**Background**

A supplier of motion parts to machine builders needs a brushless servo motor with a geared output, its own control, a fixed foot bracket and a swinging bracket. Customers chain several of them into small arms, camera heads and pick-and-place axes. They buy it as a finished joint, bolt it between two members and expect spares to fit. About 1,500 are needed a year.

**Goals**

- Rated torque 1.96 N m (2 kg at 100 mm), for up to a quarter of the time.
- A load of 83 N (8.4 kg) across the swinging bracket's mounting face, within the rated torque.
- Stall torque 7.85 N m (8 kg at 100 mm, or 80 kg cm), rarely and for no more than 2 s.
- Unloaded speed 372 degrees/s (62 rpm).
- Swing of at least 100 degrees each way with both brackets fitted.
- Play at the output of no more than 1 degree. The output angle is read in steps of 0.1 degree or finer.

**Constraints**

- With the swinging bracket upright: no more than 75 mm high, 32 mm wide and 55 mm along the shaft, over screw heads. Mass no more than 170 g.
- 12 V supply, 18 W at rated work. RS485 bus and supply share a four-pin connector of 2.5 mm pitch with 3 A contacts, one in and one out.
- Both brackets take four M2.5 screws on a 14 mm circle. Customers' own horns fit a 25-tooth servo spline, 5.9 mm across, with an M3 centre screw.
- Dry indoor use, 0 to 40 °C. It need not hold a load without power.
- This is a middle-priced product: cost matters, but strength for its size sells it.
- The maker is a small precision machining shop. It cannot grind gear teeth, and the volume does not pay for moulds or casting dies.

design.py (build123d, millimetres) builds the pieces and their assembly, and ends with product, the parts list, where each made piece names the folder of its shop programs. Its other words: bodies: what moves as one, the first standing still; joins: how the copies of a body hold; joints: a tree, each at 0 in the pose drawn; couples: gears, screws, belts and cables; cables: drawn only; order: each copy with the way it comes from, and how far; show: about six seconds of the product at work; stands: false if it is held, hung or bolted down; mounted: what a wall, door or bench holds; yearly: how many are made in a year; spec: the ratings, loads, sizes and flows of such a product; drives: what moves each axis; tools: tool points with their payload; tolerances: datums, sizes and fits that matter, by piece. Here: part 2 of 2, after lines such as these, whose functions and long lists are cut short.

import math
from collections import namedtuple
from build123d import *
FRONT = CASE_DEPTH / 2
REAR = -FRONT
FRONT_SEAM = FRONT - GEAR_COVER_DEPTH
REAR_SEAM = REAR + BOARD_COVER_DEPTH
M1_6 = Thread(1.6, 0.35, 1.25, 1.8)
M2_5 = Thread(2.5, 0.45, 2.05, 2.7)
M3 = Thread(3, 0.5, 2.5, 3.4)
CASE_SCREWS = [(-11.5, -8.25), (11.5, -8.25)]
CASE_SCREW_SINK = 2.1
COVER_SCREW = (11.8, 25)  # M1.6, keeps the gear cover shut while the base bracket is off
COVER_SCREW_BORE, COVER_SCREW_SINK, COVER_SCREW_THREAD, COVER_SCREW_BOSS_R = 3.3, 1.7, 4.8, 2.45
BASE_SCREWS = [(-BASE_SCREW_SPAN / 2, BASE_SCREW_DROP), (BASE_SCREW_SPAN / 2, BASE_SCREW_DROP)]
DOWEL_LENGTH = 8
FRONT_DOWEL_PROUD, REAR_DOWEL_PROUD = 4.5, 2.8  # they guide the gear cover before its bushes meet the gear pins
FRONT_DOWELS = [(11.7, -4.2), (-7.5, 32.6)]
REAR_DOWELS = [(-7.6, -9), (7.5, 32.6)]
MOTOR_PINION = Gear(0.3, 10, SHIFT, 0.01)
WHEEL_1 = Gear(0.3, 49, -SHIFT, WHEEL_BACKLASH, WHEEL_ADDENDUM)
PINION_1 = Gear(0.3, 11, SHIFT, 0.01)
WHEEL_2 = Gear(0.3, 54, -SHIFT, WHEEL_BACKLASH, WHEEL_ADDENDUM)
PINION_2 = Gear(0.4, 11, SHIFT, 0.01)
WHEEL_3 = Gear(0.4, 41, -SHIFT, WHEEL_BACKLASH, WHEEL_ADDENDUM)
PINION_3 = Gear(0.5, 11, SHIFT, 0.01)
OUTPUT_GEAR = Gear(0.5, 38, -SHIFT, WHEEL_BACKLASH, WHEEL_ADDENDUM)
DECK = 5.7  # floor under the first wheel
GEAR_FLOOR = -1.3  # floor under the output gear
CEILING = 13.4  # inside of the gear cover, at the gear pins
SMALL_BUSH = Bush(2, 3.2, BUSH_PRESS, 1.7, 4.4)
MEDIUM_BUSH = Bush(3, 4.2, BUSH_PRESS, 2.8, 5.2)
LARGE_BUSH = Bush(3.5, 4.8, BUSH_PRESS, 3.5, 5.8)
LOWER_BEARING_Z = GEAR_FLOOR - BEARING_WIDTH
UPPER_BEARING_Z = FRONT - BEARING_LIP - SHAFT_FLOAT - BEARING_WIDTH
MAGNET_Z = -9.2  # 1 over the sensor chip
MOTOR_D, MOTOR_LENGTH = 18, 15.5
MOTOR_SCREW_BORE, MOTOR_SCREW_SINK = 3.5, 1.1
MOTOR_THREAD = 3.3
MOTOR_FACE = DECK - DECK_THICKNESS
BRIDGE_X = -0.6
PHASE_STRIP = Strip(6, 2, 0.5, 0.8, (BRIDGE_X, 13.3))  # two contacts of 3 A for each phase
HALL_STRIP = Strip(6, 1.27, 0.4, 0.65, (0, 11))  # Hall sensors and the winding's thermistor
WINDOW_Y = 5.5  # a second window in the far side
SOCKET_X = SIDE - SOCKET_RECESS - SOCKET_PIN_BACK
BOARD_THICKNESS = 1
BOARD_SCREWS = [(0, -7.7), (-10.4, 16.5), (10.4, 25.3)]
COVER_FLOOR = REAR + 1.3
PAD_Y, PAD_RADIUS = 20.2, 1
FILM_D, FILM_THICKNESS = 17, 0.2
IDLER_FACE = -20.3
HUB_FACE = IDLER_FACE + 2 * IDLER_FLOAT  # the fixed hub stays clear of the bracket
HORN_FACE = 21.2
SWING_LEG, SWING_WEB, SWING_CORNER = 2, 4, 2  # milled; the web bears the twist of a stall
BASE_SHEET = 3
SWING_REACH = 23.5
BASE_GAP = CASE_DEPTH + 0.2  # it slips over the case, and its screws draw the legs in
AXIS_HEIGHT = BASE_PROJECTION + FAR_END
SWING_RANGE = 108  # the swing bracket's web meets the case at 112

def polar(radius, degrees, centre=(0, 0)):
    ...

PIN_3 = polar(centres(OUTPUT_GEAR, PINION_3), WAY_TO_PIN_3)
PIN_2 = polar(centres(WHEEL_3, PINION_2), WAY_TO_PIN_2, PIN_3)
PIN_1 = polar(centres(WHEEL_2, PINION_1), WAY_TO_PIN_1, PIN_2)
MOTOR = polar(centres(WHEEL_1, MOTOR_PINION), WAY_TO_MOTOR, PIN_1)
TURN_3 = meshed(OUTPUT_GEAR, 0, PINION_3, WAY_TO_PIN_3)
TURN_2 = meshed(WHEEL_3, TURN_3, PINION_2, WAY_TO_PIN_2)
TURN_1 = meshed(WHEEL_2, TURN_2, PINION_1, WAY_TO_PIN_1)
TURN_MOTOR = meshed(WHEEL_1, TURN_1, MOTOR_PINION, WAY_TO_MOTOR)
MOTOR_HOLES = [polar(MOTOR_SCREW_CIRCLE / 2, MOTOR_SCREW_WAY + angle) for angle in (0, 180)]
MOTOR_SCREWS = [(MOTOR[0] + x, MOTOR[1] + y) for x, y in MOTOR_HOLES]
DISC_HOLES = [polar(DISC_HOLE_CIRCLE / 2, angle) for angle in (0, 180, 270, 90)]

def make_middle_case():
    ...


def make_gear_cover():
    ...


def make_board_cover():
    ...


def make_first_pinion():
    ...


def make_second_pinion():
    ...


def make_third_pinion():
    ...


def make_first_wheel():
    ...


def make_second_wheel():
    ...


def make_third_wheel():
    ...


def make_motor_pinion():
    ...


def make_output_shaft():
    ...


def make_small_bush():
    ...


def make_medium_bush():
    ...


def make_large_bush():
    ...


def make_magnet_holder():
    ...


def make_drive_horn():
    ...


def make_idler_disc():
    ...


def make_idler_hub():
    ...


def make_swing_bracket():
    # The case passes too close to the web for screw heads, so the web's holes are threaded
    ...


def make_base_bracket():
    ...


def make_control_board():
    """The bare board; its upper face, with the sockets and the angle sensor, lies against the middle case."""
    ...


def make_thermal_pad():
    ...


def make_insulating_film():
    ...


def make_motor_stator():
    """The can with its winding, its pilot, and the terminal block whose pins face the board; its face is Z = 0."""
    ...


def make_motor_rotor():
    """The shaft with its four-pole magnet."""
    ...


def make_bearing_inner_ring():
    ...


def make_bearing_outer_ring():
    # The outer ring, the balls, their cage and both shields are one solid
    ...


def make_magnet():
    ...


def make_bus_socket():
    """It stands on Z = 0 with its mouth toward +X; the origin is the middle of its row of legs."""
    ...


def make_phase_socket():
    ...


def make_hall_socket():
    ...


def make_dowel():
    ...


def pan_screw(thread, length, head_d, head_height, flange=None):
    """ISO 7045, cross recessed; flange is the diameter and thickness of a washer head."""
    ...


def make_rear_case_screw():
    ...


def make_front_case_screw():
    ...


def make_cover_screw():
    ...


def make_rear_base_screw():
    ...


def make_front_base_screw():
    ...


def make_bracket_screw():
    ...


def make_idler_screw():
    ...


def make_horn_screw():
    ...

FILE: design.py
def make_motor_screw():
    return pan_screw(M1_6, 3, 3.2, 1.3)


def make_board_screw():
    return pan_screw(M1_6, 4, 3.2, 1.3)


# ---- Places
SERVO = Location((0, 0, AXIS_HEIGHT), (-90, 0, 0))
ORIGIN = (0, 0)
BOARD_Z = REAR_SEAM - BOARD_THICKNESS


def at(xy=ORIGIN, z=0, turn=0):
    return SERVO * Location((*xy, z), (0, 0, turn))


def flipped(xy, z):
    return SERVO * Location((*xy, z), (180, 0, 0))


def point(xy, z):
    return [round(v, 4) for v in at(xy, z).position]


if __name__ == "__main__":
    small_bush, dowel, bus_socket = make_small_bush(), make_dowel(), make_bus_socket()
    inner_ring, outer_ring = make_bearing_inner_ring(), make_bearing_outer_ring()
    rear_case_screw, front_case_screw = make_rear_case_screw(), make_front_case_screw()
    rear_base_screw, front_base_screw = make_rear_base_screw(), make_front_base_screw()
    bracket_screw, motor_screw, board_screw = make_bracket_screw(), make_motor_screw(), make_board_screw()
    assembly = Compound(children=[
        at() * make_middle_case(),  # Middle case-1
        at() * make_gear_cover(),  # Gear cover-1
        at() * make_board_cover(),  # Board cover-1
        Location() * make_base_bracket(),  # Base bracket-1
        Location((0, (HORN_FACE + IDLER_FACE) / 2, AXIS_HEIGHT + SWING_REACH), (0, 180, 0)) * make_swing_bracket(),  # Swing bracket-1
        at() * make_drive_horn(),  # Drive horn-1
        at() * make_idler_disc(),  # Idler disc-1
        at() * make_idler_hub(),  # Idler hub-1
        at() * make_output_shaft(),  # Output shaft-1
        *[at(z=z) * inner_ring for z in (LOWER_BEARING_Z, UPPER_BEARING_Z)],  # Bearing inner ring
        *[at(z=z) * outer_ring for z in (LOWER_BEARING_Z, UPPER_BEARING_Z)],  # Bearing outer ring
        at() * make_magnet_holder(),  # Magnet holder-1
        at(z=MAGNET_Z) * make_magnet(),  # Sensor magnet-1
        at(PIN_3, turn=TURN_3) * make_third_pinion(),  # Third pinion-1
        at(PIN_3, turn=TURN_3) * make_third_wheel(),  # Third wheel-1
        at(PIN_2, turn=TURN_2) * make_second_pinion(),  # Second pinion-1
        at(PIN_2, turn=TURN_2) * make_second_wheel(),  # Second wheel-1
        at(PIN_1, turn=TURN_1) * make_first_pinion(),  # First pinion-1
        at(PIN_1, turn=TURN_1) * make_first_wheel(),  # First wheel-1
        at(MOTOR, turn=TURN_MOTOR) * make_motor_pinion(),  # Motor pinion-1
        at(MOTOR, MOTOR_FACE) * make_motor_stator(),  # Motor stator-1
        at(MOTOR, MOTOR_FACE, TURN_MOTOR) * make_motor_rotor(),  # Motor rotor-1
        *[at(xy, DECK - MOTOR_SCREW_SINK) * motor_screw for xy in MOTOR_SCREWS],  # Motor screw
        *[at(xy, DECK) * small_bush for xy in (PIN_1, PIN_2)],  # Small bush
        *[flipped(xy, CEILING) * small_bush for xy in (PIN_1, PIN_2)],  # Small bush
        flipped(PIN_3, CEILING) * make_medium_bush(),  # Medium bush-1
        at(PIN_3, GEAR_FLOOR) * make_large_bush(),  # Large bush-1
        *[at(xy, FRONT_SEAM + FRONT_DOWEL_PROUD - DOWEL_LENGTH) * dowel for xy in FRONT_DOWELS],  # Dowel
        *[at(xy, REAR_SEAM - REAR_DOWEL_PROUD) * dowel for xy in REAR_DOWELS],  # Dowel
        at(z=BOARD_Z) * make_control_board(),  # Control board-1
        *[at(polar(SOCKET_X, turn, (0, WINDOW_Y)), REAR_SEAM, turn) * bus_socket for turn in (180, 0)],  # Bus socket
        at(PHASE_STRIP.centre, REAR_SEAM) * make_phase_socket(),  # Phase socket-1
        at(HALL_STRIP.centre, REAR_SEAM) * make_hall_socket(),  # Hall socket-1
        *[flipped(xy, BOARD_Z) * board_screw for xy in BOARD_SCREWS],  # Board screw
        at((BRIDGE_X, PAD_Y), COVER_FLOOR) * make_thermal_pad(),  # Thermal pad-1
        at(MOTOR, MOTOR_FACE - MOTOR_LENGTH - FILM_THICKNESS) * make_insulating_film(),  # Insulating film-1
        *[flipped(xy, REAR + CASE_SCREW_SINK) * rear_case_screw for xy in CASE_SCREWS],  # Rear case screw
        *[at(xy, FRONT - CASE_SCREW_SINK) * front_case_screw for xy in CASE_SCREWS],  # Front case screw
        at(COVER_SCREW, FRONT - COVER_SCREW_SINK) * make_cover_screw(),  # Cover screw-1
        *[flipped(xy, -BASE_GAP / 2 - BASE_SHEET) * rear_base_screw for xy in BASE_SCREWS],  # Rear base screw
        *[at(xy, BASE_GAP / 2 + BASE_SHEET) * front_base_screw for xy in BASE_SCREWS],  # Front base screw
        *[flipped(xy, IDLER_FACE - SWING_LEG) * bracket_screw for xy in DISC_HOLES[:3]],  # Bracket screw
        *[at(xy, HORN_FACE + SWING_LEG) * bracket_screw for xy in DISC_HOLES],  # Bracket screw
        flipped(ORIGIN, HUB_FACE) * make_idler_screw(),  # Idler screw-1
        at(z=HORN_FACE) * make_horn_screw(),  # Horn screw-1
    ])


def copies(name, first, last):
    return [f"{name}-{k}" for k in range(first, last + 1)]


def male(thread, length):
    return [{"male": True, "d": thread.d, "pitch": thread.pitch, "from": [0, 0, 0], "to": [0, 0, -length]}]


def hinge(name, xy):
    return {"name": name, "type": "hinge", "on": "case", "moves": name, "at": point(xy, FRONT_SEAM), "axis": SHAFT_WAY}


def put(names, way, travel):
    return {"put": names, "from": way, "travel": travel}


SHAFT_WAY = GEAR_SIDE = [0, 1, 0]
BOARD_SIDE = [0, -1, 0]
TOOL_POINT = point((0, -SWING_REACH), (HORN_FACE + IDLER_FACE) / 2)
MOTOR_NAME = ("brushless motor 18 x 15.5, 4 poles, 12 V, 19200 rpm, 32 mN m and 5.9 A at stall, Hall sensors, thermistor in the winding, "
              "pin terminals, shaft 1.5 with a flat")
BEARING_NAME = "ball bearing 696ZZ, shielded on both sides, 6 x 15 x 5, static rating 670 N"
STRIP_PLASTIC = {"finish": "black plastic", "material": "PA6"}
CASE_METAL = {"material": "aluminium 6061-T6", "finish": "#17181d anodised aluminium"}
BRACKET_METAL = {"material": "aluminium 5052-H32", "finish": "#17181d anodised aluminium"}
GEAR_STEEL = {"material": "case-hardening steel 16MnCr5", "finish": "steel"}
BRIGHT = {"finish": "stainless steel"}
BOARD_SOCKETS = [*copies("Bus socket", 1, 2), "Phase socket-1", "Hall socket-1"]

product = {
    "name": "Brushless RS485 bus servo, 12 V, 80 kg cm, with swing and base brackets",
    "yearly": 1500,
    "pieces": {
        "Middle case": {"folder": "middle_case", **CASE_METAL},
        "Gear cover": {"folder": "gear_cover", **CASE_METAL},
        "Board cover": {"folder": "board_cover", **CASE_METAL},
        "Base bracket": {"folder": "base_bracket", **BRACKET_METAL},
        "Swing bracket": {"folder": "swing_bracket", **CASE_METAL},
        "Drive horn": {"folder": "drive_horn", "material": "stainless steel 303", "finish": "stainless steel"},
        "Idler disc": {"folder": "idler_disc", "material": "aluminium 6061-T6", "finish": "aluminium"},
        "Idler hub": {"folder": "idler_hub", "material": "brass C360", "finish": "nickel"},
        "Output shaft": {"folder": "output_shaft", **GEAR_STEEL},
        "Third pinion": {"folder": "third_pinion", **GEAR_STEEL},
        "Third wheel": {"folder": "third_wheel", **GEAR_STEEL},
        "Second pinion": {"folder": "second_pinion", **GEAR_STEEL},
        "Second wheel": {"folder": "second_wheel", **GEAR_STEEL},
        "First pinion": {"folder": "first_pinion", **GEAR_STEEL},
        "First wheel": {"folder": "first_wheel", **GEAR_STEEL},
        "Motor pinion": {"folder": "motor_pinion", **GEAR_STEEL},
        "Small bush": {"folder": "small_bush", "material": "phosphor bronze", "finish": "bronze"},
        "Medium bush": {"folder": "medium_bush", "material": "phosphor bronze", "finish": "bronze"},
        "Large bush": {"folder": "large_bush", "material": "phosphor bronze", "finish": "bronze"},
        "Magnet holder": {"folder": "magnet_holder", "material": "brass C360", "finish": "brass"},
        "Control board": {"folder": "control_board", "material": "FR4", "finish": "green plastic"},
        "Thermal pad": {"folder": "thermal_pad", "material": "silicone", "finish": "light blue rubber"},
        "Insulating film": {"folder": "insulating_film", "material": "PET", "finish": "#c8861e plastic"},
        "Motor stator": {"bought": MOTOR_NAME, "finish": "steel", "material": "steel", "grams": 14,
                         "threads": [{"male": False, "d": M1_6.d, "pitch": M1_6.pitch, "from": [x, y, 0], "to": [x, y, -MOTOR_THREAD]} for x, y in MOTOR_HOLES]},
        "Motor rotor": {"bought": MOTOR_NAME, "finish": "steel", "material": "steel", "grams": 4.5},
        "Bearing inner ring": {"bought": BEARING_NAME, "finish": "steel", "material": "steel", "grams": 1},
        "Bearing outer ring": {"bought": BEARING_NAME, "finish": "steel", "material": "steel", "grams": 2.7},
        "Sensor magnet": {"bought": "disc magnet 4 x 2, NdFeB N35H, magnetised across its diameter", "finish": "nickel", "material": "neodymium", "grams": 0.19},
        "Bus socket": {"bought": "board socket Molex 5268-04A, 4 pins, 2.5 pitch, side entry", "finish": "#e4e2d2 plastic", "material": "PA6", "grams": 0.4},  # PA66 with brass pins
        "Phase socket": {"bought": "pin header, female 1x6, 2 mm pitch, 4.3 mm high, 3 A a contact", **STRIP_PLASTIC, "grams": 0.25},
        "Hall socket": {"bought": "pin header, female 1x6, 1.27 mm pitch, 4.3 mm high", **STRIP_PLASTIC, "grams": 0.15},
        "Dowel": {"bought": "ISO2338 2x8"},
        "Rear case screw": {"bought": "ISO4762 M2x8", "finish": "blackened steel"},
        "Front case screw": {"bought": "ISO4762 M2x10", "finish": "blackened steel"},
        "Cover screw": {"bought": "ISO4762 M1.6x10", "finish": "blackened steel"},
        "Rear base screw": {"bought": "ISO4762 M2.5x12", **BRIGHT},
        "Front base screw": {"bought": "ISO4762 M2.5x16", **BRIGHT},
        "Bracket screw": {"bought": "ISO7045 M2.5x5", **BRIGHT},
        "Motor screw": {"bought": "ISO7045 M1.6x3"},
        "Board screw": {"bought": "ISO7045 M1.6x4"},
        "Idler screw": {"bought": "washer-head screw, cross recess, M2.5x4", "finish": "nickel", "material": "steel", "threads": male(M2_5, 4)},
        "Horn screw": {"bought": "washer-head screw, cross recess, M3x6", "finish": "nickel", "material": "steel", "threads": male(M3, 6)},
    },
    "bodies": {
        "case": ["Middle case-1"],
        "swing": ["Output shaft-1", "Drive horn-1", "Horn screw-1", "Swing bracket-1", "Idler disc-1", "Magnet holder-1", "Sensor magnet-1",
                  *copies("Bearing inner ring", 1, 2), *copies("Bracket screw", 1, 7)],
        "third gear": ["Third pinion-1", "Third wheel-1"],
        "second gear": ["Second pinion-1", "Second wheel-1"],
        "first gear": ["First pinion-1", "First wheel-1"],
        "rotor": ["Motor rotor-1", "Motor pinion-1"],
    },
    "joins": [
        *[[name, "Middle case-1", "press"] for name in (*copies("Small bush", 1, 2), "Large bush-1", *copies("Dowel", 1, 4))],
        *[[name, "Gear cover-1", "press"] for name in (*copies("Small bush", 3, 4), "Medium bush-1")],
        *[[name, "Output shaft-1", "press"] for name in (*copies("Bearing inner ring", 1, 2), "Drive horn-1")],
        *[[f"{stage} wheel-1", f"{stage} pinion-1", "press"] for stage in ("First", "Second", "Third")],  # with retaining compound
        *[[name, "Control board-1", "solder"] for name in BOARD_SOCKETS],
        ["Motor pinion-1", "Motor rotor-1", "glue"],  # retaining compound
        ["Magnet holder-1", "Output shaft-1", "glue"],
        ["Sensor magnet-1", "Magnet holder-1", "glue"],
        ["Thermal pad-1", "Board cover-1", "glue"],
        ["Insulating film-1", "Motor stator-1", "glue"],
    ],
    # The bare output turns all round; with both brackets on, the controller stops it short of the case.
    "joints": [{**hinge("swing", ORIGIN), "range": [-SWING_RANGE, SWING_RANGE]},
               hinge("third gear", PIN_3), hinge("second gear", PIN_2), hinge("first gear", PIN_1), hinge("rotor", MOTOR)],
    "couples": [
        {"follows": "third gear", "drive": "swing", "ratio": -OUTPUT_GEAR.teeth / PINION_3.teeth, "between": ["Third pinion-1", "Output shaft-1"]},
        {"follows": "second gear", "drive": "third gear", "ratio": -WHEEL_3.teeth / PINION_2.teeth, "between": ["Second pinion-1", "Third wheel-1"]},
        {"follows": "first gear", "drive": "second gear", "ratio": -WHEEL_2.teeth / PINION_1.teeth, "between": ["First pinion-1", "Second wheel-1"]},
        {"follows": "rotor", "drive": "first gear", "ratio": -WHEEL_1.teeth / MOTOR_PINION.teeth, "between": ["Motor pinion-1", "First wheel-1"]},
    ],
    "drives": [{"joint": "swing", "by": ["Motor stator-1", "Motor rotor-1"], "rated": 1.96, "peak": 7.85, "speed": 372, "brake": False}],
    # The rating is a moment, 20 kg cm or 2 kg at 100 mm; here it is a load on the bracket's web
    "tools": [{"on": "Swing bracket-1", "at": TOOL_POINT, "payload_kg": 8.4}],
    # Rails: 12 V, 1.5 A rated and 5.9 A at stall, from the bus at either socket (G, V, B, A), each behind a fuse of 7 A;
    # 3.3 V, 30 mA, from the board's regulator. A surge diode holds the rail under 20 V, and blows the fuse if the supply is reversed.
    # The bus sockets bear 3 A continuously, a chain's current included; the controller cuts more than that after 2 s.
    # Motor: three half bridges on the board, through the phase socket, 6 A a phase.
    # Hall sensors and the winding's thermistor: 3.3 V, ground and four inputs of the controller, through the Hall socket.
    # The controller lowers the current as the winding nears 110 C, and cuts it when the board reaches 80 C.
    # Angle sensor, shunt and board thermistor: on the board. There is no brake; an emergency stop cuts the bus supply outside.
    # Whenever the supply or the motor's current is cut, a capacitor behind a diode keeps the bridges' lower transistors on,
    # which shorts the windings and slows a falling load.
    # The motor's pins plug into the board, one way only, so there is no loose lead.
    "cables": [],
    # The bushes are sized with a carbide pin once they are pressed in. Every screw goes in with thread-locking compound, the motor
    # with heat-sink compound, and the teeth and bushes are greased. None of these is a step below
    "order": [
        {"put": ["Middle case-1"]},
        put([*copies("Small bush", 1, 2), "Large bush-1", *copies("Dowel", 1, 2)], GEAR_SIDE, 18),
        put(copies("Dowel", 3, 4), BOARD_SIDE, 8),
        {"group": "motor", "steps": [{"put": ["Motor stator-1", "Motor rotor-1"]}, put(["Motor pinion-1"], GEAR_SIDE, 8), put(["Insulating film-1"], BOARD_SIDE, 5)]},
        put(["@motor"], BOARD_SIDE, 28),
        put(copies("Motor screw", 1, 2), GEAR_SIDE, 14),
        {"group": "output", "steps": [{"put": ["Output shaft-1"]}, put(["Bearing inner ring-1", "Bearing outer ring-1"], BOARD_SIDE, 12)]},
        put(["@output"], GEAR_SIDE, 25),
        {"group": "first gear", "steps": [{"put": ["First pinion-1"]}, put(["First wheel-1"], BOARD_SIDE, 6)]},
        put(["@first gear"], GEAR_SIDE, 18),
        {"group": "third gear", "steps": [{"put": ["Third pinion-1"]}, put(["Third wheel-1"], GEAR_SIDE, 10)]},
        put(["@third gear"], GEAR_SIDE, 25),
        {"group": "second gear", "steps": [{"put": ["Second pinion-1"]}, put(["Second wheel-1"], GEAR_SIDE, 6)]},
        put(["@second gear"], GEAR_SIDE, 18),
        # The shaft's bare inner end stands on an anvil while the upper bearing and the horn are pressed on, so that no ball takes the force.
        put(["Bearing inner ring-2", "Bearing outer ring-2"], GEAR_SIDE, 12),
        {"group": "gear cover", "steps": [{"put": ["Gear cover-1"]}, put([*copies("Small bush", 3, 4), "Medium bush-1"], BOARD_SIDE, 10)]},
        put(["@gear cover"], GEAR_SIDE, 16),
        put([*copies("Front case screw", 1, 2), "Cover screw-1"], GEAR_SIDE, 18),
        put(["Drive horn-1"], GEAR_SIDE, 8),
        {"group": "magnet", "steps": [{"put": ["Magnet holder-1"]}, put(["Sensor magnet-1"], BOARD_SIDE, 5)]},
        put(["@magnet"], BOARD_SIDE, 15),
        {"group": "board", "steps": [{"put": ["Control board-1"]}, put(BOARD_SOCKETS, GEAR_SIDE, 6)]},
        put(["@board"], BOARD_SIDE, 12),
        put(copies("Board screw", 1, 3), BOARD_SIDE, 8),
        {"group": "board cover", "steps": [{"put": ["Board cover-1"]}, put(["Thermal pad-1"], GEAR_SIDE, 6)]},
        put(["@board cover"], BOARD_SIDE, 8),
        put(copies("Rear case screw", 1, 2), BOARD_SIDE, 14),
        put(["Base bracket-1"], [0, 0, -1], 10),
        put(copies("Rear base screw", 1, 2), BOARD_SIDE, 15),
        put(copies("Front base screw", 1, 2), GEAR_SIDE, 20),
        put(["Idler disc-1"], BOARD_SIDE, 8),
        put(["Idler hub-1"], BOARD_SIDE, 8),
        put(["Idler screw-1"], BOARD_SIDE, 8),
        put(["Swing bracket-1"], [0, 0, 1], 25),
        put(["Horn screw-1"], GEAR_SIDE, 12),
        put(copies("Bracket screw", 4, 7), GEAR_SIDE, 8),
        put(copies("Bracket screw", 1, 3), BOARD_SIDE, 8),
    ],
    "show": [{"move": {"swing": 90}, "seconds": 1.2}, {"move": {"swing": -90}, "seconds": 2},
             {"move": {"swing": 45}, "seconds": 1.6}, {"move": {"swing": 0}, "seconds": 1.2}],
    "tolerances": {name: {"features": [{"at": [(bush.seat + bush.press) / 2, 0, -bush.length / 2], "size": "js7"}]}
                   for name, bush in (("Small bush", SMALL_BUSH), ("Medium bush", MEDIUM_BUSH), ("Large bush", LARGE_BUSH))},
    "stands": False,  # at work it is bolted down through the base bracket
    "mounted": ["Base bracket-1"],
    "spec": {"size": [28.5, None, 68], "grams": 154, "volts": 12, "watts": 18,
             "loads": [{"joint": "swing", "newton_metres": 1.96}, {"on": "Swing bracket-1", "newtons": 83, "way": [1, 0, 0], "at": TOOL_POINT}]},
}
